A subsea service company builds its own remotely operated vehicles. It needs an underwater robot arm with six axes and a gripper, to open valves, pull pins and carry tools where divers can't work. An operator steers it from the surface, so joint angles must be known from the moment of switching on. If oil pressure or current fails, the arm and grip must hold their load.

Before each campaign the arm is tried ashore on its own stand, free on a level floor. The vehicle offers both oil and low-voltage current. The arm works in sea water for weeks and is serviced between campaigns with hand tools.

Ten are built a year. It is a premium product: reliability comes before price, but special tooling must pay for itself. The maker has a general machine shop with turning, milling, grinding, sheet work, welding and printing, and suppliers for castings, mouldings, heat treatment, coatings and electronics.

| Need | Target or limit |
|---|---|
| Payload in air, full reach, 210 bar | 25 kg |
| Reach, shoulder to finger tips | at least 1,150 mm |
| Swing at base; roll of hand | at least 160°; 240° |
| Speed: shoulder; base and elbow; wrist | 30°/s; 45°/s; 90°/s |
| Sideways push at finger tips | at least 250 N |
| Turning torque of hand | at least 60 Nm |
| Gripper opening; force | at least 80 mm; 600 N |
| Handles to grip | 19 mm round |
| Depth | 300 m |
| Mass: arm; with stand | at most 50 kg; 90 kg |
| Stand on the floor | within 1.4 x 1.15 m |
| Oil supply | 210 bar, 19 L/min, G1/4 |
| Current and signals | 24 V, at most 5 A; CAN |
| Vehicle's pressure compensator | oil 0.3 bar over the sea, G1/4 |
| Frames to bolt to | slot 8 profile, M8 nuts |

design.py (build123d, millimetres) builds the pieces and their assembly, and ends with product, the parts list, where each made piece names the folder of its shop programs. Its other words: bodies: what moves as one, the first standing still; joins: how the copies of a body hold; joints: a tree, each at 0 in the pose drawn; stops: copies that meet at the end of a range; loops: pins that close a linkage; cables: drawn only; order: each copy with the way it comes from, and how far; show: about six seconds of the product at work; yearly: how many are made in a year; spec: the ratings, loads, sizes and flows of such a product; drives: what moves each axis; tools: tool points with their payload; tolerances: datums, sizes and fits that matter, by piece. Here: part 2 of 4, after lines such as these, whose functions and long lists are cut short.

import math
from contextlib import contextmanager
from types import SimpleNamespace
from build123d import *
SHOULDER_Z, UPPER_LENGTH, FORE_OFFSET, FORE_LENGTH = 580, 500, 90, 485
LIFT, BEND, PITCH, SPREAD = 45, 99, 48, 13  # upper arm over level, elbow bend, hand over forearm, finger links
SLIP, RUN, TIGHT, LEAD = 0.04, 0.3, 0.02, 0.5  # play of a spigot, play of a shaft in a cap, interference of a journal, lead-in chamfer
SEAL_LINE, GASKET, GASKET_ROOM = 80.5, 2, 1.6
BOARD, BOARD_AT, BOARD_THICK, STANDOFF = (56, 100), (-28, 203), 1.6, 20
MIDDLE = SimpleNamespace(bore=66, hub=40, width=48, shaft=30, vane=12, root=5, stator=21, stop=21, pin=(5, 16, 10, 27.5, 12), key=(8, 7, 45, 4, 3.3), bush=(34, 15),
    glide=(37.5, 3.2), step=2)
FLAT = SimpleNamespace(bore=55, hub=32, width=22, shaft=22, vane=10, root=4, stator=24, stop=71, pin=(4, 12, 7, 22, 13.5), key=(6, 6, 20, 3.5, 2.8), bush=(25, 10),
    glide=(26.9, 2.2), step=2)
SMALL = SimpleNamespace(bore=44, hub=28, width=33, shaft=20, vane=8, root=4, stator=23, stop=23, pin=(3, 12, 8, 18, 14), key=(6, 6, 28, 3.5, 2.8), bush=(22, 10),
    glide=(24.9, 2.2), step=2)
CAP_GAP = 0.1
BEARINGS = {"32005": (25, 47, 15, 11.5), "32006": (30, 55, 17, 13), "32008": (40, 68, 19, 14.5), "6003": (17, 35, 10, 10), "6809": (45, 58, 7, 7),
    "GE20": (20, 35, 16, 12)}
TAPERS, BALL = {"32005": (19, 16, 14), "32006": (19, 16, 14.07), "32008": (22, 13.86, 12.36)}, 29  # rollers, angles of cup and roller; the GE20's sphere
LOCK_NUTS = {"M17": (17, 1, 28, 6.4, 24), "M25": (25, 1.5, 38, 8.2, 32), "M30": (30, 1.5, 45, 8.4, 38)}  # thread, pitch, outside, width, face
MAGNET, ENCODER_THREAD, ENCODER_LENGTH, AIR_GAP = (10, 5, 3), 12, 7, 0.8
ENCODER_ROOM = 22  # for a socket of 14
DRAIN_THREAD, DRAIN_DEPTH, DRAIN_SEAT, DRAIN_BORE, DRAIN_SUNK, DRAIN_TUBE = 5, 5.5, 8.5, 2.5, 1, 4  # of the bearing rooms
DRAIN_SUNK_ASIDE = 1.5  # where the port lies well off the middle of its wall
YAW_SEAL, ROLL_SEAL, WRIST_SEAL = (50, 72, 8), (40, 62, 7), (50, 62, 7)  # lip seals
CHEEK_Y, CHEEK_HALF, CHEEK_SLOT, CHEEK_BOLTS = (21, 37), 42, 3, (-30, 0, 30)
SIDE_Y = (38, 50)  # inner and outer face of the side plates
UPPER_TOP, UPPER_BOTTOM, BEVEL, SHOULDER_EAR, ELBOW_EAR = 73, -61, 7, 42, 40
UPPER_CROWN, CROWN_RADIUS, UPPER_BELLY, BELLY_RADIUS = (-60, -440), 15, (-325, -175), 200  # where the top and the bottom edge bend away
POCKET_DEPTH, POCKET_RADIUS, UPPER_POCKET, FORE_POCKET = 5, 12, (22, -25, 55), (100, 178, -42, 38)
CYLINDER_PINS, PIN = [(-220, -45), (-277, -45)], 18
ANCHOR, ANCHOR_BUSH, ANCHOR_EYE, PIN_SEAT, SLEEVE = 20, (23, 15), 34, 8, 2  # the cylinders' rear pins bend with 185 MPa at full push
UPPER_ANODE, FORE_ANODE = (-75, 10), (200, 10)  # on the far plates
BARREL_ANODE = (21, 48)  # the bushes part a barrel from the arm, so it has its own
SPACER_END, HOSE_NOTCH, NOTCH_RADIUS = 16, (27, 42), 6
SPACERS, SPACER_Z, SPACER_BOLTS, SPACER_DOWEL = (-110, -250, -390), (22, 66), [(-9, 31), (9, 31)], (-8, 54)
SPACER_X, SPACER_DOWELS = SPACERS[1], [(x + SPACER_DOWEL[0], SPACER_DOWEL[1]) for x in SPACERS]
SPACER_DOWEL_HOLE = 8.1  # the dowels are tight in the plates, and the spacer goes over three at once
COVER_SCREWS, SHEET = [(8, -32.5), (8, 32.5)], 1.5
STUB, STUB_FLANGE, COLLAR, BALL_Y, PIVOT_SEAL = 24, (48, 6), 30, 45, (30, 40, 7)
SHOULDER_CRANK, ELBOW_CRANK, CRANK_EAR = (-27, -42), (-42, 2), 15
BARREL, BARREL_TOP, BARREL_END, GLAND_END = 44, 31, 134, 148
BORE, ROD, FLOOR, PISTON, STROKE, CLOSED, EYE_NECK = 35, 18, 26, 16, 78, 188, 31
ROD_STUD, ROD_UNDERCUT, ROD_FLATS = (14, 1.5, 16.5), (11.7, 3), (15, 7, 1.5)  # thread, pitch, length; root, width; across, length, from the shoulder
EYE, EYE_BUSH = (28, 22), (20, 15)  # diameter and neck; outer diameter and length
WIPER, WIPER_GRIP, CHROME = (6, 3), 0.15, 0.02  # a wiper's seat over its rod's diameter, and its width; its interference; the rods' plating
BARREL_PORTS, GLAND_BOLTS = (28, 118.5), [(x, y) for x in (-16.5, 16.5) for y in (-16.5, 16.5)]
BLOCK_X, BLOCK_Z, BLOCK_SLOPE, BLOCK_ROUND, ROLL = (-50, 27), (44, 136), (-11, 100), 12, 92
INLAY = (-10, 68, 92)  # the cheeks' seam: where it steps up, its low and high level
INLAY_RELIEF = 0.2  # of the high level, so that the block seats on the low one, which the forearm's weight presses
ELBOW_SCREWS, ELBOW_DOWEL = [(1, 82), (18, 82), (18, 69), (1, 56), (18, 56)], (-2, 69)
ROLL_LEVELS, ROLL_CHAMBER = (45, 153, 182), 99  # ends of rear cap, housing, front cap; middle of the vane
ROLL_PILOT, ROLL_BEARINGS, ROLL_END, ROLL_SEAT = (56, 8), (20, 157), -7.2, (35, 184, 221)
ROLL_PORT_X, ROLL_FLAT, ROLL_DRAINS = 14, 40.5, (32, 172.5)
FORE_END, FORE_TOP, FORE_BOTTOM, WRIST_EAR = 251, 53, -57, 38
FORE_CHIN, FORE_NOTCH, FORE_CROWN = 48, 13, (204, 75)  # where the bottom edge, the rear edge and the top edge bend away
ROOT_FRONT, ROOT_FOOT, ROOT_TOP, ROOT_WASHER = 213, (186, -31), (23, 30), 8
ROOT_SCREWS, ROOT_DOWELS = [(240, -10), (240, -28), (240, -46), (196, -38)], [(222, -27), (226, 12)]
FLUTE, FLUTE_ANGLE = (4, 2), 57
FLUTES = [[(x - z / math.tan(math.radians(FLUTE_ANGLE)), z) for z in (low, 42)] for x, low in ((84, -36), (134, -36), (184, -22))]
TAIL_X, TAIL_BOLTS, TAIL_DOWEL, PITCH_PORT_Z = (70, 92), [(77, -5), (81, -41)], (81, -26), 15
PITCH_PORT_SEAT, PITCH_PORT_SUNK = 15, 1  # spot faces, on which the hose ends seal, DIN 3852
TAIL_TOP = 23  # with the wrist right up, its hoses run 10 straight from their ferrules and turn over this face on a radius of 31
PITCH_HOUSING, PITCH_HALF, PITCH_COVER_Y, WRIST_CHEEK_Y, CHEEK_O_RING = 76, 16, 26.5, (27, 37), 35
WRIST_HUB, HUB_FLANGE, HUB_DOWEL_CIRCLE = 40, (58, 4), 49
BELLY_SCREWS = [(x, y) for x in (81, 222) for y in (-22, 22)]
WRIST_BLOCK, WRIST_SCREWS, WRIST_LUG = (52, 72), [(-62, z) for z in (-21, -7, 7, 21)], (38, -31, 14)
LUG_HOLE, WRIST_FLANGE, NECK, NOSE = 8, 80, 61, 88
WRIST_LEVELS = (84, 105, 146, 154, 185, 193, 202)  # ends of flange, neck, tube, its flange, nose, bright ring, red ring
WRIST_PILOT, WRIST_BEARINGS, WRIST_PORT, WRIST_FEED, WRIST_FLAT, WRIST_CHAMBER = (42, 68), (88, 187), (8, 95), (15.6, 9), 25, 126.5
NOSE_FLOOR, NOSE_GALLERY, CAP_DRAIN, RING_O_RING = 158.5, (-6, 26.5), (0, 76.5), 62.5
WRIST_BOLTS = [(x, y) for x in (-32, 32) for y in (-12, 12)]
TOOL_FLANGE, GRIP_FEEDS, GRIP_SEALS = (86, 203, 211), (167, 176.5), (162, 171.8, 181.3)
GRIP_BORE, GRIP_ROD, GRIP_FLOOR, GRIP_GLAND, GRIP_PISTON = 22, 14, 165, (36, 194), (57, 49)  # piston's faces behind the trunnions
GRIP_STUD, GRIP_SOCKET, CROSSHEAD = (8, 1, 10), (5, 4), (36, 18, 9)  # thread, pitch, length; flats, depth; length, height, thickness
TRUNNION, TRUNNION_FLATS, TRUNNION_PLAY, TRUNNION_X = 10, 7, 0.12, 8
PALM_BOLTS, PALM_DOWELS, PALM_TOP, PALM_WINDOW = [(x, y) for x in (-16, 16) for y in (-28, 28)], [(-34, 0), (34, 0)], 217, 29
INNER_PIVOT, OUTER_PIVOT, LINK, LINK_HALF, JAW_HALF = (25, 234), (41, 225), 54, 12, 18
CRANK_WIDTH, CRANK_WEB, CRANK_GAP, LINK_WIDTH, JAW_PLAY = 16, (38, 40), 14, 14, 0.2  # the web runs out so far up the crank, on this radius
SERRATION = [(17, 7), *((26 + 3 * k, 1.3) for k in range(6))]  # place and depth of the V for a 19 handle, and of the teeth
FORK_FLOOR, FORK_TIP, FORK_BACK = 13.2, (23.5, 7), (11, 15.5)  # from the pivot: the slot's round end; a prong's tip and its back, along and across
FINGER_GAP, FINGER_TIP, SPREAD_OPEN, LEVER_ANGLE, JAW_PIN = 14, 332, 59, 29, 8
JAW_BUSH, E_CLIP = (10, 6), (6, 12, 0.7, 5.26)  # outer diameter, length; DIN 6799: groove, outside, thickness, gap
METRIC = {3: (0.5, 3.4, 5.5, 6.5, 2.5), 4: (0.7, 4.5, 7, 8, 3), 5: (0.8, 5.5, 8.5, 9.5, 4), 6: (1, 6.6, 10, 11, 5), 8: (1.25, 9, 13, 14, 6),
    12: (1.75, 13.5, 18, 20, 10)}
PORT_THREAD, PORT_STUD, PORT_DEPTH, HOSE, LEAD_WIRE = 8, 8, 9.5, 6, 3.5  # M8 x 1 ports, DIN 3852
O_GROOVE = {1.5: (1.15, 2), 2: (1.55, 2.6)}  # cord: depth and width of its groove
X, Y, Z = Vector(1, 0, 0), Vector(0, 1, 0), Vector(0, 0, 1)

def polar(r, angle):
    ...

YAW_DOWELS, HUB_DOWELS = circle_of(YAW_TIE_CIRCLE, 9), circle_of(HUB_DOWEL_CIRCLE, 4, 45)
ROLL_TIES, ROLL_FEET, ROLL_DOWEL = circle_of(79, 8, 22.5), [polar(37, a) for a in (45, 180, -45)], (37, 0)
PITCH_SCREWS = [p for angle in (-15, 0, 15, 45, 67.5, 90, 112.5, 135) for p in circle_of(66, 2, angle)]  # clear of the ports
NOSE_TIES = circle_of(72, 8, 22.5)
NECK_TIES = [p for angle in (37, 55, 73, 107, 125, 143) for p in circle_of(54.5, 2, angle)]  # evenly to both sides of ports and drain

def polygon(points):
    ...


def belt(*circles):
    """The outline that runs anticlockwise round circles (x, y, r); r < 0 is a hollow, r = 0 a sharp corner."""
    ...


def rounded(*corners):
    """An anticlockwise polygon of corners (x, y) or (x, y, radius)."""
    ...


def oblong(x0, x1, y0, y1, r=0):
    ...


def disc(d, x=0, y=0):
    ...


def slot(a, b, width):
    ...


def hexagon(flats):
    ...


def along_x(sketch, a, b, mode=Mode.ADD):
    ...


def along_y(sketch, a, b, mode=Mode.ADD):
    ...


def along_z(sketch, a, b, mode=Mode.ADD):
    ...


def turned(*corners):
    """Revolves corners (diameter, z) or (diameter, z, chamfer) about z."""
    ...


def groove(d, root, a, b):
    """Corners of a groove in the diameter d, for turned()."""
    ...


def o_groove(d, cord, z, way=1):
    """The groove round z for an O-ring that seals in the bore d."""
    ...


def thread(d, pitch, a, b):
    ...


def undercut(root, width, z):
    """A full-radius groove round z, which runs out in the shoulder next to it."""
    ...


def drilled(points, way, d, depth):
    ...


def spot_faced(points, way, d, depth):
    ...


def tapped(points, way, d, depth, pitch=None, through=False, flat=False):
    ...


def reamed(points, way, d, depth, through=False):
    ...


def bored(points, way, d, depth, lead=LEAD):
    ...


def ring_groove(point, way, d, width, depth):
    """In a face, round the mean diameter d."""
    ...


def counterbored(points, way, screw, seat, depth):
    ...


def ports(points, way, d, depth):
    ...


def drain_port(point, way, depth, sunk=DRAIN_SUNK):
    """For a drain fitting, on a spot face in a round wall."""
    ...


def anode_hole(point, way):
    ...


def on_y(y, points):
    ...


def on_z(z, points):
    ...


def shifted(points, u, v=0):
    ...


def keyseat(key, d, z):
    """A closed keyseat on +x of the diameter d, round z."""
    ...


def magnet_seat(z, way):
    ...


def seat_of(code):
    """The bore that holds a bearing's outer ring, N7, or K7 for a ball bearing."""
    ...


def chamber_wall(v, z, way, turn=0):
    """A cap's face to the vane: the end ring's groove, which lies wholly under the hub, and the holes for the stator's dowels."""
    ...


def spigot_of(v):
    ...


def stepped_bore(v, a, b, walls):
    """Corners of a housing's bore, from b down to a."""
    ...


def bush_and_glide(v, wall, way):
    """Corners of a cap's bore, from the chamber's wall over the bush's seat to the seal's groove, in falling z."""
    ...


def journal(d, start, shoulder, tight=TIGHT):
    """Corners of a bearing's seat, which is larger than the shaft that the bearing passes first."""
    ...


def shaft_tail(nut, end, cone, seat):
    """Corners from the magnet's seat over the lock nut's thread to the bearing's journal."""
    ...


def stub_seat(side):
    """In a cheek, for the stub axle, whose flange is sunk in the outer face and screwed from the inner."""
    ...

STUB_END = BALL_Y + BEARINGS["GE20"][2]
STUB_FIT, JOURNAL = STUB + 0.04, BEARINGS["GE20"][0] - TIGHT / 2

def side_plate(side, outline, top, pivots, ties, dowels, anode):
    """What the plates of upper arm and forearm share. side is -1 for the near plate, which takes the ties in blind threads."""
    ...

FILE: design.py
def upper_plate(side):
    outline = belt((0, 0, SHOULDER_EAR), *[(x, UPPER_TOP - CROWN_RADIUS, CROWN_RADIUS) for x in UPPER_CROWN], (-UPPER_LENGTH, 0, ELBOW_EAR),
        *[(x, UPPER_BOTTOM + BELLY_RADIUS, BELLY_RADIUS) for x in UPPER_BELLY])
    rib, low, high = UPPER_POCKET
    with BuildPart() as plate:
        side_plate(side, outline, UPPER_TOP, (0, -UPPER_LENGTH), [p for x in SPACERS for p in shifted(SPACER_BOLTS, x)],
            [(x + SPACER_DOWEL[0], SPACER_DOWEL[1]) for x in SPACERS], UPPER_ANODE)
        for a, b in zip(SPACERS[1:], SPACERS):  # pockets on the inner face
            along_y(oblong(a + rib, b - rib, low, high, POCKET_RADIUS), side * SIDE_Y[0], side * (SIDE_Y[0] + POCKET_DEPTH), Mode.SUBTRACT)
        bored(on_y(side * SIDE_Y[0], CYLINDER_PINS), Y * side, ANCHOR, PIN_SEAT)
        drilled(on_y(side * SIDE_Y[1], CYLINDER_PINS), Y * -side, 9, SIDE_Y[1] - SIDE_Y[0] - PIN_SEAT)
    return plate.part


def make_upper_plate_near():
    return upper_plate(-1)


def make_upper_plate_far():
    return upper_plate(1)


def make_spacer():  # one channel from end to end, which carries the twist that the yaw puts on the upper arm
    half, end = SIDE_Y[0], SPACERS[0] - SPACER_X + SPACER_END
    with BuildPart() as channel:
        along_y(oblong(-end, end, *SPACER_Z), -half, half)
        along_x(oblong(-HOSE_NOTCH[0], HOSE_NOTCH[0], HOSE_NOTCH[1], SPACER_Z[1] + 10, NOTCH_RADIUS), -end, end, Mode.SUBTRACT)  # the hoses lie in this notch
        drilled(on_y(half, [p for x in SPACERS for p in shifted(SPACER_BOLTS, x - SPACER_X)]), -Y, 6.6, 2 * half)
        for side in (-1, 1):
            reamed(on_y(side * half, shifted(SPACER_DOWELS, -SPACER_X)), Y * -side, SPACER_DOWEL_HOLE, 8.2)
        tapped(on_z(SPACER_Z[1], [p for x in SPACERS for p in shifted(COVER_SCREWS, x - SPACER_X)]), -Z, 4, 10)
    return channel.part


def make_hose_cover():
    with BuildPart() as cover:
        along_z(oblong(SPACERS[-1] - 25, SPACERS[0] + 25, -SIDE_Y[0] + 0.5, SIDE_Y[0] - 0.5, 3), 0, SHEET)
        drilled(on_z(SHEET, [p for x in SPACERS for p in shifted(COVER_SCREWS, x)]), -Z, 4.5, SHEET)
    return cover.part


def make_cylinder_pin():
    half = SIDE_Y[0] + PIN_SEAT
    with BuildPart() as pin:
        turned((0, -half), (ANCHOR - SLIP, -half, LEAD), (ANCHOR - SLIP, half, LEAD), (0, half))
        for end in (-1, 1):
            tapped([(0, 0, end * half)], Z * -end, 8, 14)
    return pin.part


def make_crank_pin():
    half, middle = CHEEK_Y[1], sum(CHEEK_Y) / 2
    grooves = [c for y in (-middle, middle) for c in groove(PIN - SLIP, PIN - 1, y - 2.5, y + 2.5)]  # for the set screws
    with BuildPart() as pin:
        turned((0, -half), (PIN - SLIP, -half, LEAD), *grooves, (PIN - SLIP, half, LEAD), (0, half))
    return pin.part


def make_pin_sleeve():  # between the barrel's eye and the plate
    a, b = SIDE_Y[0] - SLEEVE, SIDE_Y[0]
    with BuildPart() as sleeve:
        turned((ANCHOR + 0.1, a), (ANCHOR_EYE - 2, a), (ANCHOR_EYE - 2, b, 0.3), (ANCHOR + 0.1, b, 0.3))
    return sleeve.part


# ======================================================================================================
# Cylinder, along z from its rear pin, with the ports on +x
GLAND_FACE, EYE_HALF = FLOOR + PISTON + STROKE, SIDE_Y[0] - SLEEVE - RUN


def make_barrel():
    h = BARREL / 2
    with BuildPart() as barrel:
        along_y(belt((0, 0, ANCHOR_EYE / 2), (BARREL_TOP - 3, 16, 3), (BARREL_TOP, BARREL_END, 0), (-h, BARREL_END, 0), (-h + 3, 16, 3)), -h, h)
        along_y(disc(ANCHOR_EYE), -EYE_HALF, EYE_HALF)  # it bears on its pin next to the plates
        bored([(0, -EYE_HALF, 0)], Y, ANCHOR_BUSH[0], 2 * EYE_HALF)
        bored([(0, EYE_HALF, 0)], -Y, ANCHOR_BUSH[0], 2 * LEAD)
        bored([(0, 0, BARREL_END)], -Z, BORE, BARREL_END - FLOOR, 1)
        tapped(on_z(BARREL_END, GLAND_BOLTS), -Z, 5, 14.5)
        ports([(BARREL_TOP, 0, z) for z in BARREL_PORTS], -X, 3, BARREL_TOP - BORE / 2 + 0.5)
        anode_hole(*on_y(h, [BARREL_ANODE]), -Y)
    return barrel.part


GLAND_JOINT = GLAND_END - 5


def make_gland():
    h = BARREL / 2
    with BuildPart() as gland:
        turned((ROD + 2, GLAND_FACE, LEAD), (BORE - SLIP, GLAND_FACE, LEAD), *o_groove(BORE, 2, GLAND_FACE + 7), (BORE - SLIP, BARREL_END), (62, BARREL_END),
               (62, GLAND_JOINT), (ROD + 8, GLAND_JOINT, LEAD),
               (ROD + 8, GLAND_JOINT - 7), (ROD + RUN, GLAND_JOINT - 7), (ROD + RUN, GLAND_FACE + 15), (ROD + 2, GLAND_FACE + 15))
        along_z(oblong(-h, h, -h, h, 3), GLAND_FACE, GLAND_JOINT, Mode.INTERSECT)
        drilled(on_z(GLAND_JOINT, GLAND_BOLTS), -Z, 5.5, GLAND_JOINT - BARREL_END)
    return gland.part


def make_gland_cover():
    """It shuts the rod seal's groove, and holds the wiper."""
    h = BARREL / 2
    with BuildPart() as cover:
        along_z(oblong(-h, h, -h, h, 3), GLAND_JOINT, GLAND_END)
        along_z(disc(ROD + 8 - 2 * SLIP), GLAND_JOINT - 1, GLAND_JOINT)
        bored([(0, 0, GLAND_JOINT - 1)], Z, ROD + RUN, GLAND_END - GLAND_JOINT + 1, 0)
        bored([(0, 0, GLAND_END)], -Z, ROD + WIPER[0], WIPER[1], 0.3)
        drilled(on_z(GLAND_JOINT, GLAND_BOLTS), Z, 5.5, GLAND_END - GLAND_JOINT)
    return cover.part


ROD_SHOULDER, ROD_GROUND = CLOSED - EYE_NECK - FLOOR, ROD - SLIP / 2 - 2 * CHROME


def make_piston_rod():
    """Its flats stay outside the wiper."""
    (stud, pitch, length), (across, long, back), d = ROD_STUD, ROD_FLATS, BORE - 0.3
    tip = ROD_SHOULDER + length
    with BuildPart() as rod:
        thread(stud, pitch, tip, ROD_SHOULDER + ROD_UNDERCUT[1])
        turned((0, 0), (d, 0, 1), *groove(d, BORE - 3, 2.5, 6.5), *groove(d, BORE - 7.5, 9.5, 12.7), (d, PISTON, 1), (ROD_GROUND, PISTON),
               (ROD_GROUND, ROD_SHOULDER, LEAD), (stud, ROD_SHOULDER, 0.8), (stud, tip, 1.2), (0, tip))
        undercut(*ROD_UNDERCUT, ROD_SHOULDER + ROD_UNDERCUT[1] / 2)
        for side in (-1, 1):
            along_y(oblong(-ROD, ROD, ROD_SHOULDER - back - long, ROD_SHOULDER - back), side * across / 2, side * ROD, Mode.SUBTRACT)
    return rod.part


ROD_EYE_HALF = CHEEK_Y[0] - 0.5


def make_rod_eye():
    (d, neck), (stud, pitch, length), half = EYE, ROD_STUD, ROD_EYE_HALF
    with BuildPart() as eye:
        along_y(belt((0, 0, d / 2), (-neck / 2, -EYE_NECK, 0), (neck / 2, -EYE_NECK, 0)), -half, half)
        bored([(0, -half, 0)], Y, EYE_BUSH[0], 2 * half)
        bored([(0, half, 0)], -Y, EYE_BUSH[0], 2 * LEAD)
        tapped([(0, 0, -EYE_NECK)], Z, stud, length + 1, pitch, flat=True)
    return eye.part


# ======================================================================================================
# Elbow and forearm roll
def elbow_cheek(side):
    (front, back), (step, low, high) = BLOCK_X, INLAY
    inner, ear, outer, top = side * CHEEK_Y[0], side * CHEEK_Y[1], side * ROLL / 2, high - INLAY_RELIEF
    with BuildPart() as cheek:
        along_y(belt((0, 0, back), (back, top, 0), (step + 7, top - 7, 7), (step - 5, low + 5, -5), (front, low, 0), (front, BLOCK_Z[0] - 8, 0),
            (*ELBOW_CRANK, CRANK_EAR)), inner, outer)
        along_y(rounded((front - 10, -40), (back + 5, -40), (back + 5, 48), (0, 42, 40), (front - 10, 42)), ear, outer, Mode.SUBTRACT)  # the upper arm's plate turns here
        stub_seat(side)
        reamed(on_y(ear, [ELBOW_CRANK]), Y * -side, PIN, CHEEK_Y[1] - CHEEK_Y[0], through=True)
        counterbored(on_y(outer, ELBOW_SCREWS), Y * -side, 6, 6.5, ROLL / 2 - CHEEK_Y[0])
        reamed(on_y(inner, [ELBOW_DOWEL]), Y * side, 8, 12.2)
        drilled(on_y(outer, [ELBOW_DOWEL]), Y * -side, 5, ROLL / 2 - CHEEK_Y[0] - 12.2)  # to drive the dowel out
        tapped([(ELBOW_CRANK[0] - CRANK_EAR, side * sum(CHEEK_Y) / 2, ELBOW_CRANK[1])], X, 5, CRANK_EAR - 6, through=True)
    return cheek.part


def make_elbow_cheek_near():
    return elbow_cheek(-1)


def make_elbow_cheek_far():
    return elbow_cheek(1)


def make_elbow_block():
    (front, back), (bottom, top), (step, low, high), half = BLOCK_X, BLOCK_Z, INLAY, ROLL / 2
    axis = lambda x, points: [(x, v, FORE_OFFSET + u) for u, v in points]
    with BuildPart() as block:
        along_y(rounded((front, bottom), (back, bottom), (back, BLOCK_SLOPE[1], 6), (BLOCK_SLOPE[0], top, 6), (front, top)), -half, half)
        along_x(rounded((-half, bottom), (half, bottom), (half, top, BLOCK_ROUND), (-half, top, BLOCK_ROUND)), front, back, Mode.INTERSECT)
        for side in (-1, 1):
            along_y(rounded((front - 9, 0), (back + 9, 0), (back + 9, high), (step, high, 6), (step, low, 6), (front - 9, low)), side * CHEEK_Y[0], side * half,
                Mode.SUBTRACT)
            tapped(on_y(side * CHEEK_Y[0], ELBOW_SCREWS), Y * -side, 6, 8)
            reamed(on_y(side * CHEEK_Y[0], [ELBOW_DOWEL]), Y * -side, 8, 8)
        bored(axis(front, [(0, 0)]), X, *ROLL_PILOT)
        floor = front + ROLL_PILOT[1]
        spot_faced(axis(back, [(0, 0)]), -X, ENCODER_ROOM, back - floor - ENCODER_LENGTH)  # the encoder goes in here
        tapped(axis(floor, [(0, 0)]), X, ENCODER_THREAD, ENCODER_LENGTH, 1, through=True)
        counterbored(axis(back, ROLL_FEET), -X, 8, back - front - 20, back - front)
        reamed(axis(front, [ROLL_DOWEL]), X, 8, 8)
    return block.part


ROLL_WALLS = (ROLL_CHAMBER - MIDDLE.width / 2, ROLL_CHAMBER + MIDDLE.width / 2)
ROLL_O_RINGS, ROLL_BOSS = (ROLL_WALLS[0] - 12, ROLL_WALLS[1] + 12), 23
ROLL_TIE_SEATS = (ROLL_LEVELS[0] - 28, ROLL_LEVELS[1] + 23)


def make_roll_rear_cap():
    v, joint, wall, seat, (pilot, deep) = MIDDLE, ROLL_LEVELS[0], ROLL_WALLS[0], seat_of("32005"), ROLL_PILOT
    with BuildPart() as cap:
        turned((seat, 0.2 - deep, LEAD), (pilot - SLIP, 0.2 - deep, LEAD), *o_groove(pilot, 1.5, -deep / 2), (pilot - SLIP, 0), (ROLL, 0, LEAD),
               (ROLL, joint, LEAD), (spigot_of(v) - SLIP, joint), *o_groove(spigot_of(v), 2, ROLL_O_RINGS[0]),
               (spigot_of(v) - SLIP, wall, 0.3), *bush_and_glide(v, wall, -1), (v.shaft + RUN, wall - ROLL_BOSS, LEAD), (seat - 7, wall - ROLL_BOSS),
               (seat - 7, ROLL_BEARINGS[0]), (seat, ROLL_BEARINGS[0]))
        counterbored(on_z(0, ROLL_TIES), Z, 6, ROLL_TIE_SEATS[0], joint)
        tapped(on_z(0, ROLL_FEET), Z, 8, 17)
        reamed(on_z(0, [ROLL_DOWEL]), Z, 8, 8.2)
        drain_port((0, ROLL / 2, ROLL_DRAINS[0]), -Y, (ROLL - seat + 7) / 2 + 0.5)
        chamber_wall(v, wall, -Z, 90)
    return cap.part


def make_roll_housing():
    v, a, b = MIDDLE, ROLL_LEVELS[0] + CAP_GAP, ROLL_LEVELS[1] - CAP_GAP
    with BuildPart() as tube:
        turned((ROLL, a, LEAD), (ROLL, b, LEAD), *stepped_bore(v, a, b, ROLL_WALLS))
        along_y(oblong(-ROLL, ROLL, ROLL_CHAMBER - 11, ROLL_CHAMBER + 11), ROLL_FLAT, ROLL, Mode.SUBTRACT)
        ports([(side * ROLL_PORT_X, ROLL_FLAT, ROLL_CHAMBER) for side in (-1, 1)], -Y, 3, 13)
        for z, way in ((a, Z), (b, -Z)):
            tapped(on_z(z, ROLL_TIES), way, 6, 14)
    return tube.part


def make_roll_front_cap():
    v, (joint, end), wall, seat = MIDDLE, ROLL_LEVELS[1:], ROLL_WALLS[1], seat_of("32006")
    with BuildPart() as cap:
        turned((spigot_of(v) - SLIP, wall, 0.3), *o_groove(spigot_of(v), 2, ROLL_O_RINGS[1]), (spigot_of(v) - SLIP, joint), (ROLL, joint, LEAD), (ROLL, end, LEAD),
               (ROLL_SEAL[1], end, LEAD), (ROLL_SEAL[1], end - ROLL_SEAL[2]), (seat, end - ROLL_SEAL[2], LEAD), (seat, ROLL_BEARINGS[1]),
               (seat - 7, ROLL_BEARINGS[1]), (seat - 7, wall + ROLL_BOSS), (v.shaft + RUN, wall + ROLL_BOSS, LEAD), *bush_and_glide(v, wall, 1))
        counterbored(on_z(end, ROLL_TIES), -Z, 6, end - ROLL_TIE_SEATS[1], end - joint)
        drain_port((0, ROLL / 2, ROLL_DRAINS[1]), -Y, (ROLL - seat) / 2 + 0.5)
        chamber_wall(v, wall, Z, 90)
    return cap.part


ROOT_KEY, ROOT_KEY_Z = (10, 8, 32, 5, 3.3), sum(ROLL_SEAT[1:]) / 2
ROOT_FIT = ROLL_SEAT[0] + 0.06  # the root is shrunk on at 120 C: the fit carries the torque without play, and the key clocks and backs it


def make_roll_shaft():
    v, (seat, shoulder, end) = MIDDLE, ROLL_SEAT
    collar = ROLL_BEARINGS[1] + BEARINGS["32006"][2]
    with BuildPart() as shaft:
        turned(*shaft_tail("M25", ROLL_END, ROLL_BEARINGS[0] - BEARINGS["32005"][2], 25 + TIGHT), (25 + TIGHT, ROLL_BEARINGS[0] + 4),
               (v.shaft - SLIP, ROLL_BEARINGS[0] + 4, 1.5), *journal(v.shaft, ROLL_BEARINGS[1], collar), (ROLL_SEAL[0], collar, LEAD),
               (ROLL_SEAL[0], shoulder, LEAD),
               (ROOT_FIT, shoulder), (ROOT_FIT, end, 1), (0, end))
        keyseat(v.key, v.shaft, ROLL_CHAMBER)
        keyseat(ROOT_KEY, seat, ROOT_KEY_Z)
        tapped([(0, 0, end)], -Z, 12, 24)
    return shaft.part


def make_root_washer():
    with BuildPart() as washer:
        turned((13, 0, 0.3), (44, 0, LEAD), (44, ROOT_WASHER, 1), (13, ROOT_WASHER, 0.3))
    return washer.part


# ======================================================================================================
# Forearm and wrist pitch
BELLY_Z = FORE_BOTTOM + SHEET + 2.5


def make_forearm_root():
    half, seat = SIDE_Y[0], ROLL_SEAT[0]
    with BuildPart() as block:
        along_y(rounded((ROOT_FOOT[0], BELLY_Z), (FORE_END, BELLY_Z), (FORE_END, ROOT_TOP[0], 2), (ROOT_FRONT, ROOT_TOP[1], 2), (ROOT_FRONT, ROOT_FOOT[1], 9),
            (*ROOT_FOOT, 2)), -half, half)
        bored([(FORE_END, 0, 0)], -X, seat, FORE_END - ROOT_FRONT)
        along_x(oblong(-seat / 2 - ROOT_KEY[4], 0, -ROOT_KEY[0] / 2, ROOT_KEY[0] / 2), ROOT_FRONT, FORE_END, Mode.SUBTRACT)
        for side in (-1, 1):
            tapped(on_y(side * half, ROOT_SCREWS), Y * -side, 6, 12)
            reamed(on_y(side * half, ROOT_DOWELS), Y * -side, 10, 12)
        tapped(on_z(BELLY_Z, BELLY_SCREWS[2:]), Z, 4, 8)
    return block.part


def fore_plate(side):
    outline = belt((0, 0, WRIST_EAR), (FORE_CHIN, FORE_BOTTOM + 15, 15), (FORE_END - 2, FORE_BOTTOM + 2, 2), (FORE_END - 4, FORE_NOTCH, 4),
        (FORE_CROWN[0], FORE_TOP - 6, 6), (FORE_CROWN[1], FORE_TOP - 40, 40))
    outer = side * SIDE_Y[1]
    with BuildPart() as plate:
        side_plate(side, outline, FORE_TOP, (0,), TAIL_BOLTS, [TAIL_DOWEL], FORE_ANODE)
        for ends in FLUTES:
            along_y(slot(*ends, FLUTE[0]), outer - side * FLUTE[1], outer, Mode.SUBTRACT)
        along_y(oblong(*FORE_POCKET, POCKET_RADIUS), side * SIDE_Y[0], side * (SIDE_Y[0] + POCKET_DEPTH), Mode.SUBTRACT)
        counterbored(on_y(outer, ROOT_SCREWS), Y * -side, 6, 6, SIDE_Y[1] - SIDE_Y[0])
        reamed(on_y(side * SIDE_Y[0], ROOT_DOWELS), Y * side, 10, 8.2)
        drilled(on_y(outer, ROOT_DOWELS[:1]), Y * -side, 7, 4)  # to drive the dowel out
    return plate.part


def make_fore_plate_near():
    return fore_plate(-1)


def make_fore_plate_far():
    return fore_plate(1)


def make_belly_cover():
    with BuildPart() as cover:
        along_z(oblong(TAIL_X[0], FORE_END, -SIDE_Y[0] + 0.5, SIDE_Y[0] - 0.5, 3), 0, SHEET)
        drilled(on_z(SHEET, BELLY_SCREWS), -Z, 4.5, SHEET)
    return cover.part


def make_pitch_housing():
    v, r, (a, b), half, face = FLAT, PITCH_HOUSING / 2, TAIL_X, SIDE_Y[0], PITCH_HALF - CAP_GAP
    with BuildPart() as housing:
        along_y(belt((0, 0, r), (a - 9, -r - 9, -9), (a, BELLY_Z, 0), (b, BELLY_Z, 0), (b - 4, TAIL_TOP - 4, 4), (r, TAIL_TOP + 12, -12)), -half, half)
        for side in (-1, 1):  # the wrist's cheeks swing here
            along_y(oblong(-r - 1, a, BELLY_Z - 1, r + 1), side * face, side * half, Mode.SUBTRACT)
            bored([(0, side * face, 0)], Y * -side, spigot_of(v), face - v.width / 2)
        bored([(0, -v.width / 2, 0)], Y, v.bore, v.width, 0)
        for side in (-1, 1):
            tapped(on_y(side * face, PITCH_SCREWS), Y * -side, 4, 11)
            reamed(on_y(side * half, [TAIL_DOWEL]), Y * -side, 8, 8.2)
        drilled(on_y(-half, TAIL_BOLTS), Y, 6.6, 2 * half)
        spot_faced([(b, 0, side * PITCH_PORT_Z) for side in (-1, 1)], -X, PITCH_PORT_SEAT, PITCH_PORT_SUNK)
        ports([(b - PITCH_PORT_SUNK, 0, side * PITCH_PORT_Z) for side in (-1, 1)], -X, 7, b - PITCH_PORT_SUNK - 19)
        tapped(on_z(BELLY_Z, BELLY_SCREWS[:2]), Z, 4, 6)
    return housing.part


PITCH_O_RING, PITCH_SEAT = (FLAT.width / 2 + PITCH_HALF) / 2 - LEAD, PITCH_COVER_Y - 4.2


def make_pitch_cover():
    v, wall = FLAT, FLAT.width / 2
    with BuildPart() as cover:
        turned((spigot_of(v) - SLIP, wall, 0.3), *o_groove(spigot_of(v), 1.5, PITCH_O_RING), (spigot_of(v) - SLIP, PITCH_HALF), (PITCH_HOUSING, PITCH_HALF, 0.3),
               (PITCH_HOUSING, PITCH_COVER_Y, 0.3),
               (v.shaft + RUN, PITCH_COVER_Y, 0.3), *bush_and_glide(v, wall, 1))
        spot_faced(on_z(PITCH_COVER_Y, PITCH_SCREWS), -Z, 7.5, PITCH_COVER_Y - PITCH_SEAT)
        drilled(on_z(PITCH_SEAT, PITCH_SCREWS), -Z, 4.3, PITCH_SEAT - PITCH_HALF)
        chamber_wall(v, wall, Z)
    return cover.part


CHEEK_KEY, CHEEK_KEY_Y, CHEEK_BORE = (6, 6, 16, 3.5, 2.8), (WRIST_CHEEK_Y[0] + BALL_Y) / 2, BEARINGS["GE20"][0]
HUB_SEAT, HUB_FIT, HUB_DOWEL_SEAT = CHEEK_BORE + TIGHT, WRIST_HUB + 0.03, 5 - 0.02  # the dowels are held by this press alone


def make_pitch_shaft():
    v, shoulder = FLAT, WRIST_CHEEK_Y[0]
    half = [(v.shaft - SLIP, shoulder, 0.3), (HUB_SEAT, shoulder), (HUB_SEAT, BALL_Y - 1), (JOURNAL, BALL_Y - 0.5), (JOURNAL, STUB_END, 1)]
    with BuildPart() as shaft:
        turned((0, -STUB_END), *[(d, -z, *lead) for d, z, *lead in half[::-1]], *half, *magnet_seat(STUB_END, -1)[::-1])
        drilled([(0, 0, -STUB_END)], Z, 5.5, STUB_END)  # it joins the rooms of both bearings
        drilled([(0, 0, STUB_END - MAGNET[1])], -Z, 5.5, STUB_END - MAGNET[1])
        keyseat(v.key, v.shaft, 0)
        for side in (-1, 1):
            keyseat(CHEEK_KEY, CHEEK_BORE, side * CHEEK_KEY_Y)
    return shaft.part


def make_wrist_hub():
    """It takes the key and the lip seal. Four dowels clock it in its cheek and carry the torque, 0.7 kN each when the reliefs open."""
    (inner, outer), rim, thick = WRIST_CHEEK_Y, HUB_FLANGE[0] - RUN, HUB_FLANGE[1]
    with BuildPart() as hub:
        turned((CHEEK_BORE, inner, LEAD), (HUB_FIT, inner, LEAD), (HUB_FIT, outer - thick), (rim, outer - thick, 0.3), (rim, outer, 0.3), (COLLAR, outer),
               (COLLAR, BALL_Y, 0.8), (CHEEK_BORE, BALL_Y, LEAD))
        ring_groove((0, 0, inner), Z, CHEEK_O_RING, O_GROOVE[2][1], GASKET_ROOM - (inner - PITCH_COVER_Y))  # between the sea and the oil in the keyway
        along_z(oblong(0, CHEEK_BORE / 2 + CHEEK_KEY[4], -CHEEK_KEY[0] / 2, CHEEK_KEY[0] / 2), inner, BALL_Y, Mode.SUBTRACT)
        reamed(on_z(outer, HUB_DOWELS), -Z, HUB_DOWEL_SEAT, thick, through=True)
    return hub.part


def wrist_cheek(side):
    (inner, outer), (step, front), (x, z, r) = (side * y for y in WRIST_CHEEK_Y), WRIST_BLOCK, WRIST_LUG
    high, thick, (flange, sunk) = r - z, WRIST_CHEEK_Y[1] - WRIST_CHEEK_Y[0], HUB_FLANGE
    with BuildPart() as cheek:
        along_y(belt((x, z, r), (x + 4, z + 24, -9), (0, 0, 32), (-30, high - 10, 10), (-step + 4, high - 4, 4), (-step - 5, 36, -4.5), (-front + 5, 25, 5),
            (-front + 5, -25, 5), (-step - 5, -36, -4.5), (-step + 4, 4 - high, 4)), inner, outer)
        bored([(0, outer, 0)], Y * -side, flange, sunk, 0.3)
        bored([(0, outer - side * sunk, 0)], Y * -side, WRIST_HUB, thick - sunk)
        reamed(on_y(outer - side * sunk, HUB_DOWELS), Y * -side, HUB_DOWEL_SEAT, thick - sunk, through=True)
        counterbored(on_y(outer, WRIST_SCREWS), Y * -side, 5, 5, thick)
        drilled(on_y(outer, [(x, z)]), Y * -side, LUG_HOLE, thick)
    return cheek.part


def make_wrist_cheek_near():
    return wrist_cheek(-1)


def make_wrist_cheek_far():
    return wrist_cheek(1)


# ======================================================================================================
# Wrist roll with the grip cylinder in its spindle, along z from the pitch axis
WRIST_WALLS = (WRIST_CHAMBER - SMALL.width / 2, WRIST_CHAMBER + SMALL.width / 2)
WRIST_O_RINGS = (WRIST_WALLS[0] - 2.2, WRIST_WALLS[1] + 7.5)
NECK_TIE_SEAT, HEAD = WRIST_LEVELS[0] - 7, BEARINGS["6809"][0]
BLOCK_HALF, BLOCK_LEAD = WRIST_CHEEK_Y[0] - SLIP / 2, 1

def make_wrist_block():
    (back, front), (pilot, floor), half = WRIST_BLOCK, WRIST_PILOT, BLOCK_HALF
    with BuildPart() as block:
        along_z(disc(WRIST_FLANGE + 4), back, front)
        flank = [(half - BLOCK_LEAD, back), (half, back + BLOCK_LEAD), (half, front)]  # it slides in between the cheeks
        along_x(polygon(flank + [(-y, z) for y, z in flank[::-1]]), -WRIST_FLANGE, WRIST_FLANGE, Mode.INTERSECT)
        bored([(0, 0, front)], -Z, pilot, front - floor)
        spot_faced([(0, 0, back)], Z, ENCODER_ROOM, floor - ENCODER_LENGTH - back)
        tapped([(0, 0, floor)], -Z, ENCODER_THREAD, ENCODER_LENGTH, 1, through=True)
        counterbored(on_z(back, WRIST_BOLTS), Z, 6, 6, front - back)
        for side in (-1, 1):
            tapped([(z, side * half, -x) for x, z in WRIST_SCREWS], Y * -side, 5, 12.5)
    return block.part


def make_wrist_cap():
    v, face, (flange, neck), wall, (pilot, floor) = SMALL, WRIST_BLOCK[1], WRIST_LEVELS[:2], WRIST_WALLS[0], WRIST_PILOT
    seat, (y, z) = seat_of("6003"), WRIST_PORT
    with BuildPart() as cap:
        turned((seat, floor + 0.2, LEAD), (pilot - SLIP, floor + 0.2, 0.3), *o_groove(pilot, 1.5, (floor + face) / 2 + 0.2), (pilot - SLIP, face),
               (WRIST_FLANGE, face, LEAD), (WRIST_FLANGE, flange, 3), (NECK, flange), (NECK, neck, 0.3), (spigot_of(v) - SLIP, neck),
               *o_groove(spigot_of(v), 1.5, WRIST_O_RINGS[0]),
               (spigot_of(v) - SLIP, wall, 0.3), *bush_and_glide(v, wall, -1), (v.shaft + RUN, WRIST_BEARINGS[0] + 1, 0.3), (seat - 5, WRIST_BEARINGS[0] + 1),
               (seat - 5, WRIST_BEARINGS[0]), (seat, WRIST_BEARINGS[0]))
        along_x(oblong(-NECK, NECK, z - 8, z + 8), WRIST_FLAT, NECK, Mode.SUBTRACT)
        tapped([(WRIST_FLAT, side * y, z) for side in (-1, 1)], -X, PORT_THREAD, PORT_DEPTH, 1)
        drilled([(WRIST_FEED[0], side * WRIST_FEED[1], wall) for side in (-1, 1)], -Z, 3, wall - z + 1)
        spot_faced(on_z(face, NECK_TIES), Z, 7.5, NECK_TIE_SEAT - face)
        drilled(on_z(NECK_TIE_SEAT, NECK_TIES), Z, 4.3, neck - NECK_TIE_SEAT)
        tapped(on_z(face, WRIST_BOLTS), Z, 6, flange - face, through=True)
        drain_port((CAP_DRAIN[0], WRIST_FLANGE / 2, CAP_DRAIN[1]), -Y, (WRIST_FLANGE - seat) / 2 + 1.5)
        chamber_wall(v, wall, -Z)
    return cap.part


def make_wrist_housing():
    a, b, c = WRIST_LEVELS[1] + CAP_GAP, WRIST_LEVELS[2], WRIST_LEVELS[3] - CAP_GAP
    with BuildPart() as tube:
        turned((NECK, a, 0.3), (NECK, b), (NOSE, b, 1.5), (NOSE, c, 0.3), *stepped_bore(SMALL, a, c, WRIST_WALLS))
        tapped(on_z(a, NECK_TIES), Z, 4, 8)
        drilled(on_z(c, NOSE_TIES), -Z, 5.5, c - b)
    return tube.part


def make_wrist_nose():
    v, wall, (back, front), seat, floor = SMALL, WRIST_WALLS[1], WRIST_LEVELS[3:5], seat_of("6809"), NOSE_FLOOR
    bore = HEAD + 0.2
    grooves = sorted([(z, 1.1, HEAD + 4.9) for z in GRIP_SEALS] + [(z, 1.5, HEAD + 3) for z in GRIP_FEEDS], reverse=True)
    with BuildPart() as nose:
        turned((spigot_of(v) - SLIP, wall, 0.3), *o_groove(spigot_of(v), 1.5, WRIST_O_RINGS[1]), (spigot_of(v) - SLIP, back), (NOSE, back, 0.3), (NOSE, front, 0.3),
               (seat - SLIP, front), (seat - SLIP, WRIST_BEARINGS[1], 0.3),
               (seat - 4, WRIST_BEARINGS[1]), (seat - 4, WRIST_BEARINGS[1] - 1), (bore, WRIST_BEARINGS[1] - 1, LEAD),
               *[c for z, half, root in grooves for c in groove(bore, root, z + half, z - half)],
               (bore, floor), (v.shaft + RUN, floor, 0.3), *bush_and_glide(v, wall, 1))
        drilled(on_z(front, NOSE_TIES), -Z, 5.5, front - back)
        chamber_wall(v, wall, Z)
        drain_port((NOSE_GALLERY[0], NOSE / 2, floor), -Y, (NOSE - HEAD) / 2 + 2, DRAIN_SUNK_ASIDE)  # to the room behind the spindle's head,
        drilled(on_z(WRIST_BEARINGS[1], [NOSE_GALLERY]), -Z, DRAIN_BORE, WRIST_BEARINGS[1] - floor)  # and past the rotary feed to the bearing's
        for way, z in zip((X, Y), GRIP_FEEDS):
            spot_faced([way * NOSE / 2 + Z * z], -way, 15, 1)
            ports([way * (NOSE / 2 - 1) + Z * z], -way, 2.5, (NOSE - HEAD) / 2 - 2)
    return nose.part


def make_wrist_bearing_ring():
    a, b = WRIST_LEVELS[4:6]
    with BuildPart() as ring:
        turned((seat_of("6809"), a, LEAD), (NOSE - 1, a, LEAD), (NOSE - 1, b, LEAD), (seat_of("6809"), b, LEAD))
        drilled(on_z(b, NOSE_TIES), -Z, 5.5, b - a)
        for z, way in ((a, Z), (b, -Z)):  # inside the screws
            ring_groove((0, 0, z), way, RING_O_RING, *O_GROOVE[1.5][::-1])
    return ring.part


def make_wrist_seal_ring():
    (a, b), (_, seat, width, _) = WRIST_LEVELS[5:], BEARINGS["6809"]
    shoulder = WRIST_BEARINGS[1] + width
    with BuildPart() as ring:
        turned((seat, a, 0.3), (NOSE - 1, a, LEAD), (NOSE - 1, b, LEAD), (WRIST_SEAL[1], b, LEAD), (WRIST_SEAL[1], b - WRIST_SEAL[2]),
               (seat - 4, b - WRIST_SEAL[2]), (seat - 4, shoulder), (seat, shoulder))
        tapped(on_z(a, NOSE_TIES), Z, 5, b - a, through=True)
    return ring.part


def make_spindle():
    v, (flange, under, face), (gland, step) = SMALL, TOOL_FLANGE, GRIP_GLAND
    collar, head, passage = WRIST_BEARINGS[1] + BEARINGS["6809"][2], NOSE_FLOOR + 0.5, 14.5
    with BuildPart() as spindle:
        turned(*shaft_tail("M17", WRIST_PILOT[1] + AIR_GAP, WRIST_BEARINGS[0] - BEARINGS["6003"][2], 17 + TIGHT / 2), (17 + TIGHT / 2, WRIST_BEARINGS[0] + 2),
               (v.shaft - SLIP, WRIST_BEARINGS[0] + 2, LEAD), (v.shaft - SLIP, head), (HEAD - SLIP, head, 1),
               *journal(HEAD, WRIST_BEARINGS[1], collar, TIGHT / 2), (WRIST_SEAL[0], collar, LEAD),
               (WRIST_SEAL[0], under), (flange, under, LEAD), (flange, face, 1), (gland, face, LEAD), (gland, step), (GRIP_BORE, step, LEAD),
               (GRIP_BORE, GRIP_FLOOR), (0, GRIP_FLOOR))
        keyseat(v.key, v.shaft, WRIST_CHAMBER)
        drilled([(HEAD / 2, 0, GRIP_FEEDS[0])], -X, 2.5, (HEAD - GRIP_BORE) / 2 + 1)  # opens the fingers
        drilled([(HEAD / 2, 0, GRIP_FEEDS[1])], -X, 2.5, HEAD / 2 - passage)  # closes them, by way of
        drilled([(passage, 0, step)], -Z, 3, step - GRIP_FEEDS[1] + 1)
        tapped(on_z(face, PALM_BOLTS), -Z, 6, face - under, through=True)
        reamed(on_z(face, PALM_DOWELS), -Z, 5, 4.5)
    return spindle.part


GRIP_ROD_SEAL, GRIP_WIPER = GRIP_GLAND[1] + 4.6, GRIP_GLAND[1] + 8


def make_grip_gland():
    (d, step), face = GRIP_GLAND, TOOL_FLANGE[2]
    with BuildPart() as gland:
        turned((GRIP_ROD, step + 1, 0.3), (d - 3, step + 1), (d - 3, step), (d - SLIP, step, LEAD), *o_groove(d, 1.5, step + 5), (d - SLIP, face, 0.3),
               (GRIP_ROD + WIPER[0], face, 0.3), (GRIP_ROD + WIPER[0], GRIP_WIPER), (GRIP_ROD, GRIP_WIPER, 0.3),
               *groove(GRIP_ROD, GRIP_ROD + 4.9, GRIP_ROD_SEAL + 1.1, GRIP_ROD_SEAL - 1.1))
    return gland.part


def make_grip_piston():
    """It is screwed into its rod behind the gland, with 15 N m, which gives 12 kN against a pull of 4.75."""
    (back, front), (stud, pitch, length), (flats, deep), d = GRIP_PISTON, GRIP_STUD, GRIP_SOCKET, GRIP_BORE - 0.1
    with BuildPart() as piston:
        thread(stud, pitch, length - front, 2 * pitch - front)
        turned((0, -back), (d, -back, LEAD), *groove(d, GRIP_BORE - 7.5, -back + 2.4, -front - 2.4), (d, -front, LEAD), (stud, -front, LEAD),
               (stud, length - front, 0.8), (0, length - front))
        undercut(stud - 1.5 * pitch, 2 * pitch, pitch - front)
        drilled([(0, 0, -back)], Z, flats, deep + 1)
        along_z(hexagon(flats + SLIP), -back, deep - back, Mode.SUBTRACT)
    return piston.part


CROSSHEAD_FOOT = -CROSSHEAD[1] / 2 - 7  # the flats run on down the rod, past the cranks' prongs


def make_grip_rod():
    """In one with its crosshead, round the middle of that. Each crank is forked to both sides of it, so nothing twists the rod."""
    (long, high, thick), (stud, pitch, length), d, foot = CROSSHEAD, GRIP_STUD, GRIP_ROD - SLIP, -GRIP_PISTON[1]
    with BuildPart() as rod:
        turned((0, foot), (d, foot, 0.8), (d, -high / 2, 1.2), (long, -high / 2, 3), (long, high / 2, 3), (0, high / 2))
        undercut(GRIP_ROD - 1, 3, -high / 2 - 1.5)
        tapped([(0, 0, foot)], Z, stud, length + 1.5, pitch)
        for side in (-1, 1):
            along_y(oblong(-long, long, CROSSHEAD_FOOT, high), side * thick / 2, side * long, Mode.SUBTRACT)
        reamed([(side * TRUNNION_X, -thick / 2, 0) for side in (-1, 1)], Y, TRUNNION, thick, through=True)
    return rod.part


FORK_Y = CROSSHEAD[2] / 2 + JAW_PLAY


def make_grip_trunnion():
    """It turns in the crosshead, and its flats slide in a crank's fork, whose prongs keep it in."""
    d, flat = TRUNNION - SLIP, (TRUNNION_FLATS - TRUNNION_PLAY) / 2
    with BuildPart() as pin:
        turned((0, -LINK_HALF), (d, -LINK_HALF, 0.3), (d, LINK_HALF, 0.3), (0, LINK_HALF))
        for end in (-1, 1):
            for side in (-1, 1):
                along_z(oblong(-d, d, *sorted((side * flat, side * d))), end * CROSSHEAD[2] / 2, end * LINK_HALF, Mode.SUBTRACT)
    return pin.part


def trunnion_at(spread):
    return INNER_PIVOT[1] + (INNER_PIVOT[0] - TRUNNION_X) * math.tan(math.radians(spread - LEVER_ANGLE))


PALM_EARS, JAW_ROOM = (8, 7), LINK_HALF + JAW_PLAY


def make_palm():
    face, (ix, iz), (ox, oz), (inner, outer) = TOOL_FLANGE[2], INNER_PIVOT, OUTER_PIVOT, PALM_EARS
    with BuildPart() as palm:
        with BuildSketch(Plane.XY.offset(face)):
            Circle(TOOL_FLANGE[0] / 2)
            Rectangle(2 * (ox + outer), 2 * JAW_HALF)
            fillet(vertices().filter_by(lambda p: abs(abs(p.Y) - JAW_HALF) < 0.01 and abs(p.X) < ox), 3.5)
        extrude(amount=PALM_TOP - face)
        along_y(belt((ox + outer, face, 0), (ox, oz, outer), (ix, iz, inner), (-ix, iz, inner), (-ox, oz, outer), (-ox - outer, face, 0)), -JAW_HALF, JAW_HALF)
        along_z(oblong(-NOSE, NOSE, -JAW_ROOM, JAW_ROOM), PALM_TOP, iz + inner, Mode.SUBTRACT)
        along_z(oblong(-PALM_WINDOW, PALM_WINDOW, -JAW_ROOM, JAW_ROOM, 3.5), face, PALM_TOP, Mode.SUBTRACT)
        reamed([(side * x, -JAW_HALF, z) for x, z in (INNER_PIVOT, OUTER_PIVOT) for side in (-1, 1)], Y, JAW_PIN, 2 * JAW_HALF, through=True)
        drilled(on_z(face, PALM_BOLTS), Z, 6.6, PALM_TOP - face)
        reamed(on_z(face, PALM_DOWELS), Z, 5, 3.6)
    return palm.part


def make_finger_link():
    """From its pivot in the palm, along z."""
    with BuildPart() as link:
        along_y(slot((0, 0), (0, LINK), LINK_WIDTH), -LINK_HALF, LINK_HALF)
        reamed([(0, -LINK_HALF, z) for z in (0, LINK)], Y, JAW_BUSH[0], 2 * LINK_HALF, through=True)
    return link.part


def on_lever(along, across=0):
    """A point of a crank, measured along the slot of its fork and across it toward the rear."""
    (x, z), (u, w) = polar(along, 180 + LEVER_ANGLE), polar(across, 270 + LEVER_ANGLE)
    return x + u, z + w


def make_finger_crank():
    """From its pivot in the palm, along z."""
    r, (reach, tip), (along, across), (up, blend) = CRANK_WIDTH / 2, FORK_TIP, FORK_BACK, CRANK_WEB
    prongs = [(*on_lever(reach - 1.5, side * (tip - 1.5)), 1.5) for side in (-1, 1)]
    with BuildPart() as crank:
        along_y(belt((0, 0, r), (0, LINK, r), (-r - blend, up, -blend), *prongs, (*on_lever(along, across - r), r)), -LINK_HALF, LINK_HALF)
        along_z(oblong(-LINK, LINK, -FORK_Y, FORK_Y), -LINK, CRANK_GAP, Mode.SUBTRACT)  # two lugs, one to each side of the crosshead
        along_y(slot(on_lever(FORK_FLOOR), on_lever(LINK), TRUNNION_FLATS), -LINK_HALF, LINK_HALF, Mode.SUBTRACT)
        reamed([(0, -LINK_HALF, z) for z in (0, LINK)], Y, JAW_BUSH[0], 2 * LINK_HALF, through=True)
    return crank.part


KNUCKLE = (INNER_PIVOT[0] + polar(LINK, SPREAD)[1], INNER_PIVOT[1] + polar(LINK, SPREAD)[0])  # where the crank carries the finger
OUTER_KNUCKLE = (OUTER_PIVOT[0] - INNER_PIVOT[0], OUTER_PIVOT[1] - INNER_PIVOT[1])


FINGER_FORK = CRANK_WIDTH / 2 + 1


def make_finger():
    """Round its inner pin."""
    pad, tip = FINGER_GAP - KNUCKLE[0], FINGER_TIP - KNUCKLE[1]
    with BuildPart() as finger:
        along_y(belt((*OUTER_KNUCKLE, 8), (pad + 2, tip - 2, 2), (pad + 2, -4, 2)), -JAW_HALF, JAW_HALF)
        along_z(oblong(pad - 1, NOSE, -JAW_ROOM, JAW_ROOM), -20, FINGER_FORK, Mode.SUBTRACT)
        for z, depth in SERRATION:
            along_y(polygon([(pad, z - depth), (pad + depth, z), (pad, z + depth)]), -JAW_HALF, JAW_HALF, Mode.SUBTRACT)
        reamed(on_y(-JAW_HALF, [(0, 0), OUTER_KNUCKLE]), Y, JAW_PIN, 2 * JAW_HALF, through=True)
    return finger.part


def make_jaw_pin():
    d, head = JAW_PIN - 0.03, JAW_PIN + 3
    with BuildPart() as pin:
        turned((0, -JAW_HALF - 2.5), (d, -JAW_HALF - 2.5, 0.4), *groove(d, E_CLIP[0], -JAW_HALF - 0.9, -JAW_HALF - 0.1), (d, JAW_HALF), (head, JAW_HALF),
               (head, JAW_HALF + 1.5, LEAD), (0, JAW_HALF + 1.5))  # groove for DIN 6799
    return pin.part


# ======================================================================================================
# Bought parts. Screws and fittings bear on z = 0 and point to -z.
def cap_screw(d, length):
    _, _, head, _, key = METRIC[d]
    with BuildPart() as screw:
        turned((0, -length), (d, -length, 0.1 * d), (d, 0), (head, 0), (head, d, 0.1 * d), (0, d))
        along_z(hexagon(key), 0.45 * d, d, Mode.SUBTRACT)
    return screw.part


def button_screw(d, length):
    head, high = {3: 5.7, 4: 7.6, 8: 14}[d], 0.55 * d
    with BuildPart() as screw:
        turned((0, -length), (d, -length, 0.1 * d), (d, 0), (head, 0), (head, 0.15 * high), (0.9 * head, 0.42 * high), (0.7 * head, 0.78 * high),
               (0.48 * head, high), (0, high))
        along_z(hexagon(0.625 * d), 0.3 * high, high, Mode.SUBTRACT)
    return screw.part


def set_screw(d, length):
    with BuildPart() as screw:
        turned((0, -length), (d, -length, 0.15 * d), (d, 0, 0.1 * d), (0, 0))
        along_z(hexagon(d / 2), -0.4 * length, 0, Mode.SUBTRACT)
    return screw.part


def dowel(d, length):
    with BuildPart() as pin:
        turned((0, 0), (d, 0, 0.1 * d), (d, length, 0.1 * d), (0, length))
    return pin.part


def glide_ring(bore, outer, width):
    """For a room from bore to outer, as it is before it is squeezed in; round z = 0."""
    spring = 0.08 * (outer - bore)
    with BuildPart() as ring:
        turned((bore - spring, 0.1 - width / 2, 0.4), (outer + spring, 0.1 - width / 2, 0.4), (outer + spring, width / 2 - 0.1, 0.4),
               (bore - spring, width / 2 - 0.1, 0.4))
    return ring.part


def o_ring(bore, cord):
    with BuildPart() as ring:
        Torus((bore + cord) / 2, cord / 2)
    return ring.part


def guide_ring(bore, outer, width):
    with BuildPart() as ring:
        turned((bore, -width / 2), (outer, -width / 2), (outer, width / 2), (bore, width / 2))
        along_z(oblong(-0.75, 0.75, 0, outer), -width, width, Mode.SUBTRACT)
    return ring.part


def wrapped_bush(bore, outer, length):
    lead, joint = 0.6 * math.tan(math.radians(20)), 0.05 + 0.004 * outer
    with BuildPart() as bush:
        turned((bore, 0, 0.2), (outer - 2 * lead, 0), (outer, 0.6), (outer, length - 0.6), (outer - 2 * lead, length), (bore, length, 0.2))
        along_z(oblong(-joint, joint, -outer, 0), 0, length, Mode.SUBTRACT)
    return bush.part


def lip_seal(bore, outer, width):
    """Open to +z, with its garter spring."""
    case = [(0.93, 0), (1, 0.1), (1, 0.9), (0.93, 1), (0.76, 1), (0.72, 0.95), (0.72, 0.28)]
    lip = [(0.3, 0.28), (0.25, 0.42), (0.3, 0.56), (0.3, 0.76), (0.36, 0.8), (0.36, 0.88), (0.3, 0.95), (0.23, 0.95), (0, 0.72), (0.205, 0.28), (0.22, 0)]
    with BuildPart() as seal:
        with BuildSketch(Plane.XZ):
            Polygon(*[((bore + a * (outer - bore)) / 2, b * width) for a, b in case], *[(bore / 2 + a * width, b * width) for a, b in lip], align=None)
            with Locations((bore / 2 + 0.34 * width, 0.66 * width)):
                Circle(0.07 * width)
        revolve(axis=Axis.Z)
    return seal.part


def rod_seal(bore, outer, width):
    """A U-cup, open to +z."""
    half = [(0.2, 1), (0.38, 1), (0.5, 0.82), (0.45, 0.4), (0.48, 0.06), (0.43, 0)]
    middle, wall = (bore + outer) / 4, (outer - bore) / 2
    with BuildPart() as seal:
        with BuildSketch(Plane.XZ):
            Polygon((middle, 0.55 * width), *[(middle + side * a * wall, b * width) for side in (-1, 1) for a, b in half[::-side]], align=None)
            fillet(vertices().sort_by(lambda v: abs(v.X - middle))[0], 0.1 * wall)
        revolve(axis=Axis.Z)
    return seal.part


def wiper(rod):
    """Its lip points to +z."""
    outer, width = rod + WIPER[0] + WIPER_GRIP, WIPER[1]
    with BuildPart() as ring:
        turned((rod + 0.8, 0), (outer, 0, 0.3), (outer, width), (outer - 1.6, width), (outer - 1.6, width / 2), (rod + 2.6, width / 2), (rod + 0.8, width),
               (rod - SLIP, width), (rod + 0.8, width / 2))
    return ring.part


def cones(code):
    """Of a taper roller bearing: the height of the cones' apex, and from there to the middle of a roller."""
    (bore, outer, width, _), lean = BEARINGS[code], math.radians(TAPERS[code][2])
    slant = (bore + outer) / 4 / math.sin(lean)
    return 0.47 * width - slant * math.cos(lean), slant


def outer_ring(code):
    """Its back lies on z = 0."""
    bore, outer, _, width = BEARINGS[code]
    track = lambda z: 0.08 + 2 * (z - cones(code)[0]) * math.tan(math.radians(TAPERS[code][1])) if code in TAPERS else outer - 0.3 * (outer - bore)
    with BuildPart() as ring:
        turned((track(0), 0), (outer, 0), (outer, width), (track(width), width))
        fillet(ring.edges().filter_by(GeomType.CIRCLE).group_by(Axis.Z)[0].sort_by(SortBy.RADIUS)[-1], 1 if bore > 25 else 0.6)
    return ring.part


def inner_ring(code):
    bore, outer, width, _ = BEARINGS[code]
    with BuildPart() as ring:
        if code in TAPERS:
            (count, cup, lean), (apex, slant) = TAPERS[code], cones(code)
            taper, low, high, long = math.tan(math.radians(cup - lean)), 0.13 * width, 0.81 * width, 0.68 * width
            roller, track = 2 * slant * taper, lambda z: 0.1 + 2 * (z - apex) * math.tan(math.radians(2 * lean - cup))
            cage, flare = (bore + outer) / 2 + 0.4 * roller, 0.82 * width * math.tan(math.radians(lean))
            turned((cage - flare - 0.24 * roller, 0.06 * width), (cage - flare, 0.06 * width), (cage + flare, 0.88 * width),
                   (cage + flare - 0.24 * roller, 0.88 * width))
            with Locations(*[Rot(0, 0, 360 * k / count) * Pos(0, 0, apex) * Rot(0, lean, 0) * Pos(0, 0, slant) for k in range(count)]):
                Cone((slant - long / 2) * taper, (slant + long / 2) * taper, long)
            turned((bore, 0), (track(low) + 0.24 * roller, 0), (track(low) + 0.24 * roller, low), (track(low), low), (track(high), high),
                   (track(high) + 0.7 * roller, high), (track(high) + 0.7 * roller, width), (bore, width))
        else:
            rib, balls = bore + 0.3 * (outer - bore), outer - 0.3 * (outer - bore) - 0.06
            turned((bore, 0), (rib, 0), (rib, 0.2 * width), (balls, 0.2 * width), (balls, 0.8 * width), (rib, 0.8 * width), (rib, width), (bore, width))
        fillet(ring.edges().filter_by(GeomType.CIRCLE).group_by(Axis.Z)[-1].sort_by(SortBy.RADIUS)[0], 1 if code in TAPERS and bore > 25 else 0.6)
    return ring.part


def spherical_ring(inner):
    """Of the GE20, from the face of its inner ring."""
    bore, outer, wide, narrow = BEARINGS["GE20"]
    low, high = (0, wide) if inner else ((wide - narrow) / 2, (wide + narrow) / 2)
    with BuildPart() as ring:
        turned((bore, low), (outer, low, 0.6), (outer, high, 0.6), (bore, high))
        with Locations((0, 0, wide / 2)):
            Sphere((BALL + SLIP * (not inner)) / 2, mode=Mode.INTERSECT if inner else Mode.SUBTRACT)
    return ring.part


def lock_nut(code):
    """Its spring ring lies in the collar at z = 0."""
    d, _, outer, width, face = LOCK_NUTS[code]
    with BuildPart() as nut:
        turned((d, 0), (face, 0, 0.3), (face, 1.5), (outer, 1.5, 0.5), (outer, width - 0.25 * (outer - face)), (face, width), (d, width))
        for k in range(4):
            along_z(Rot(0, 0, 90 * k) * oblong(outer / 2 - 1.8, outer, -2, 2), 0, width, Mode.SUBTRACT)
    return nut.part


def parallel_key(width, high, length):
    """On its floor at z = 0, along x."""
    with BuildPart() as key:
        with BuildSketch():
            SlotOverall(length, width)
        extrude(amount=high)
        chamfer(key.edges().filter_by(Axis.Z, reverse=True), 0.3 if width < 10 else 0.5)
    return key.part


def e_clip():
    seat, outer, thick, gap = E_CLIP
    jaw = [(0, gap / 2), (0.4 * seat, gap / 2), (outer / 2, 0.3 * outer)]
    with BuildPart() as clip:
        turned((seat, 0), (outer, 0), (outer, thick), (seat, thick))
        along_z(polygon([(x, -y) for x, y in jaw] + jaw[::-1]), 0, thick, Mode.SUBTRACT)
    return clip.part


def slot_nut():
    with BuildPart() as nut:
        along_x(polygon([(-6.75, 0), (-6.75, -4), (-4.35, -6.4), (4.35, -6.4), (6.75, -4), (6.75, 0), (3.9, 0), (3.9, 1.2), (-3.9, 1.2), (-3.9, 0)]), -8, 14)
        along_z(disc(8), -7, 2, Mode.SUBTRACT)
    return nut.part


def standoff():
    with BuildPart() as post:
        along_z(hexagon(5.5), 0, STANDOFF)
        along_z(disc(3), -6, 0)
        along_z(disc(3), STANDOFF - 7, STANDOFF, Mode.SUBTRACT)
    return post.part


def screwed_in(d, length, flats, high, body, top, bore=0):
    """Anything with a threaded stud, a hexagon and a round body: hose ends, sensors, glands, connectors."""
    with BuildPart() as part:
        turned((0, -length), (d, -length, 0.5), (d, 0), (body, 0), (body, top, 0.6), (0, top))
        along_z(hexagon(flats), 0, high)
        if bore:
            along_z(disc(bore), -length, top, Mode.SUBTRACT)
    return part.part


HOSE_END, ELBOW_REACH, BANJO_REACH, TALL_ELBOW, LOW_ELBOW, BANJO_HIGH = 30, 36, 28, 34, 17, 32
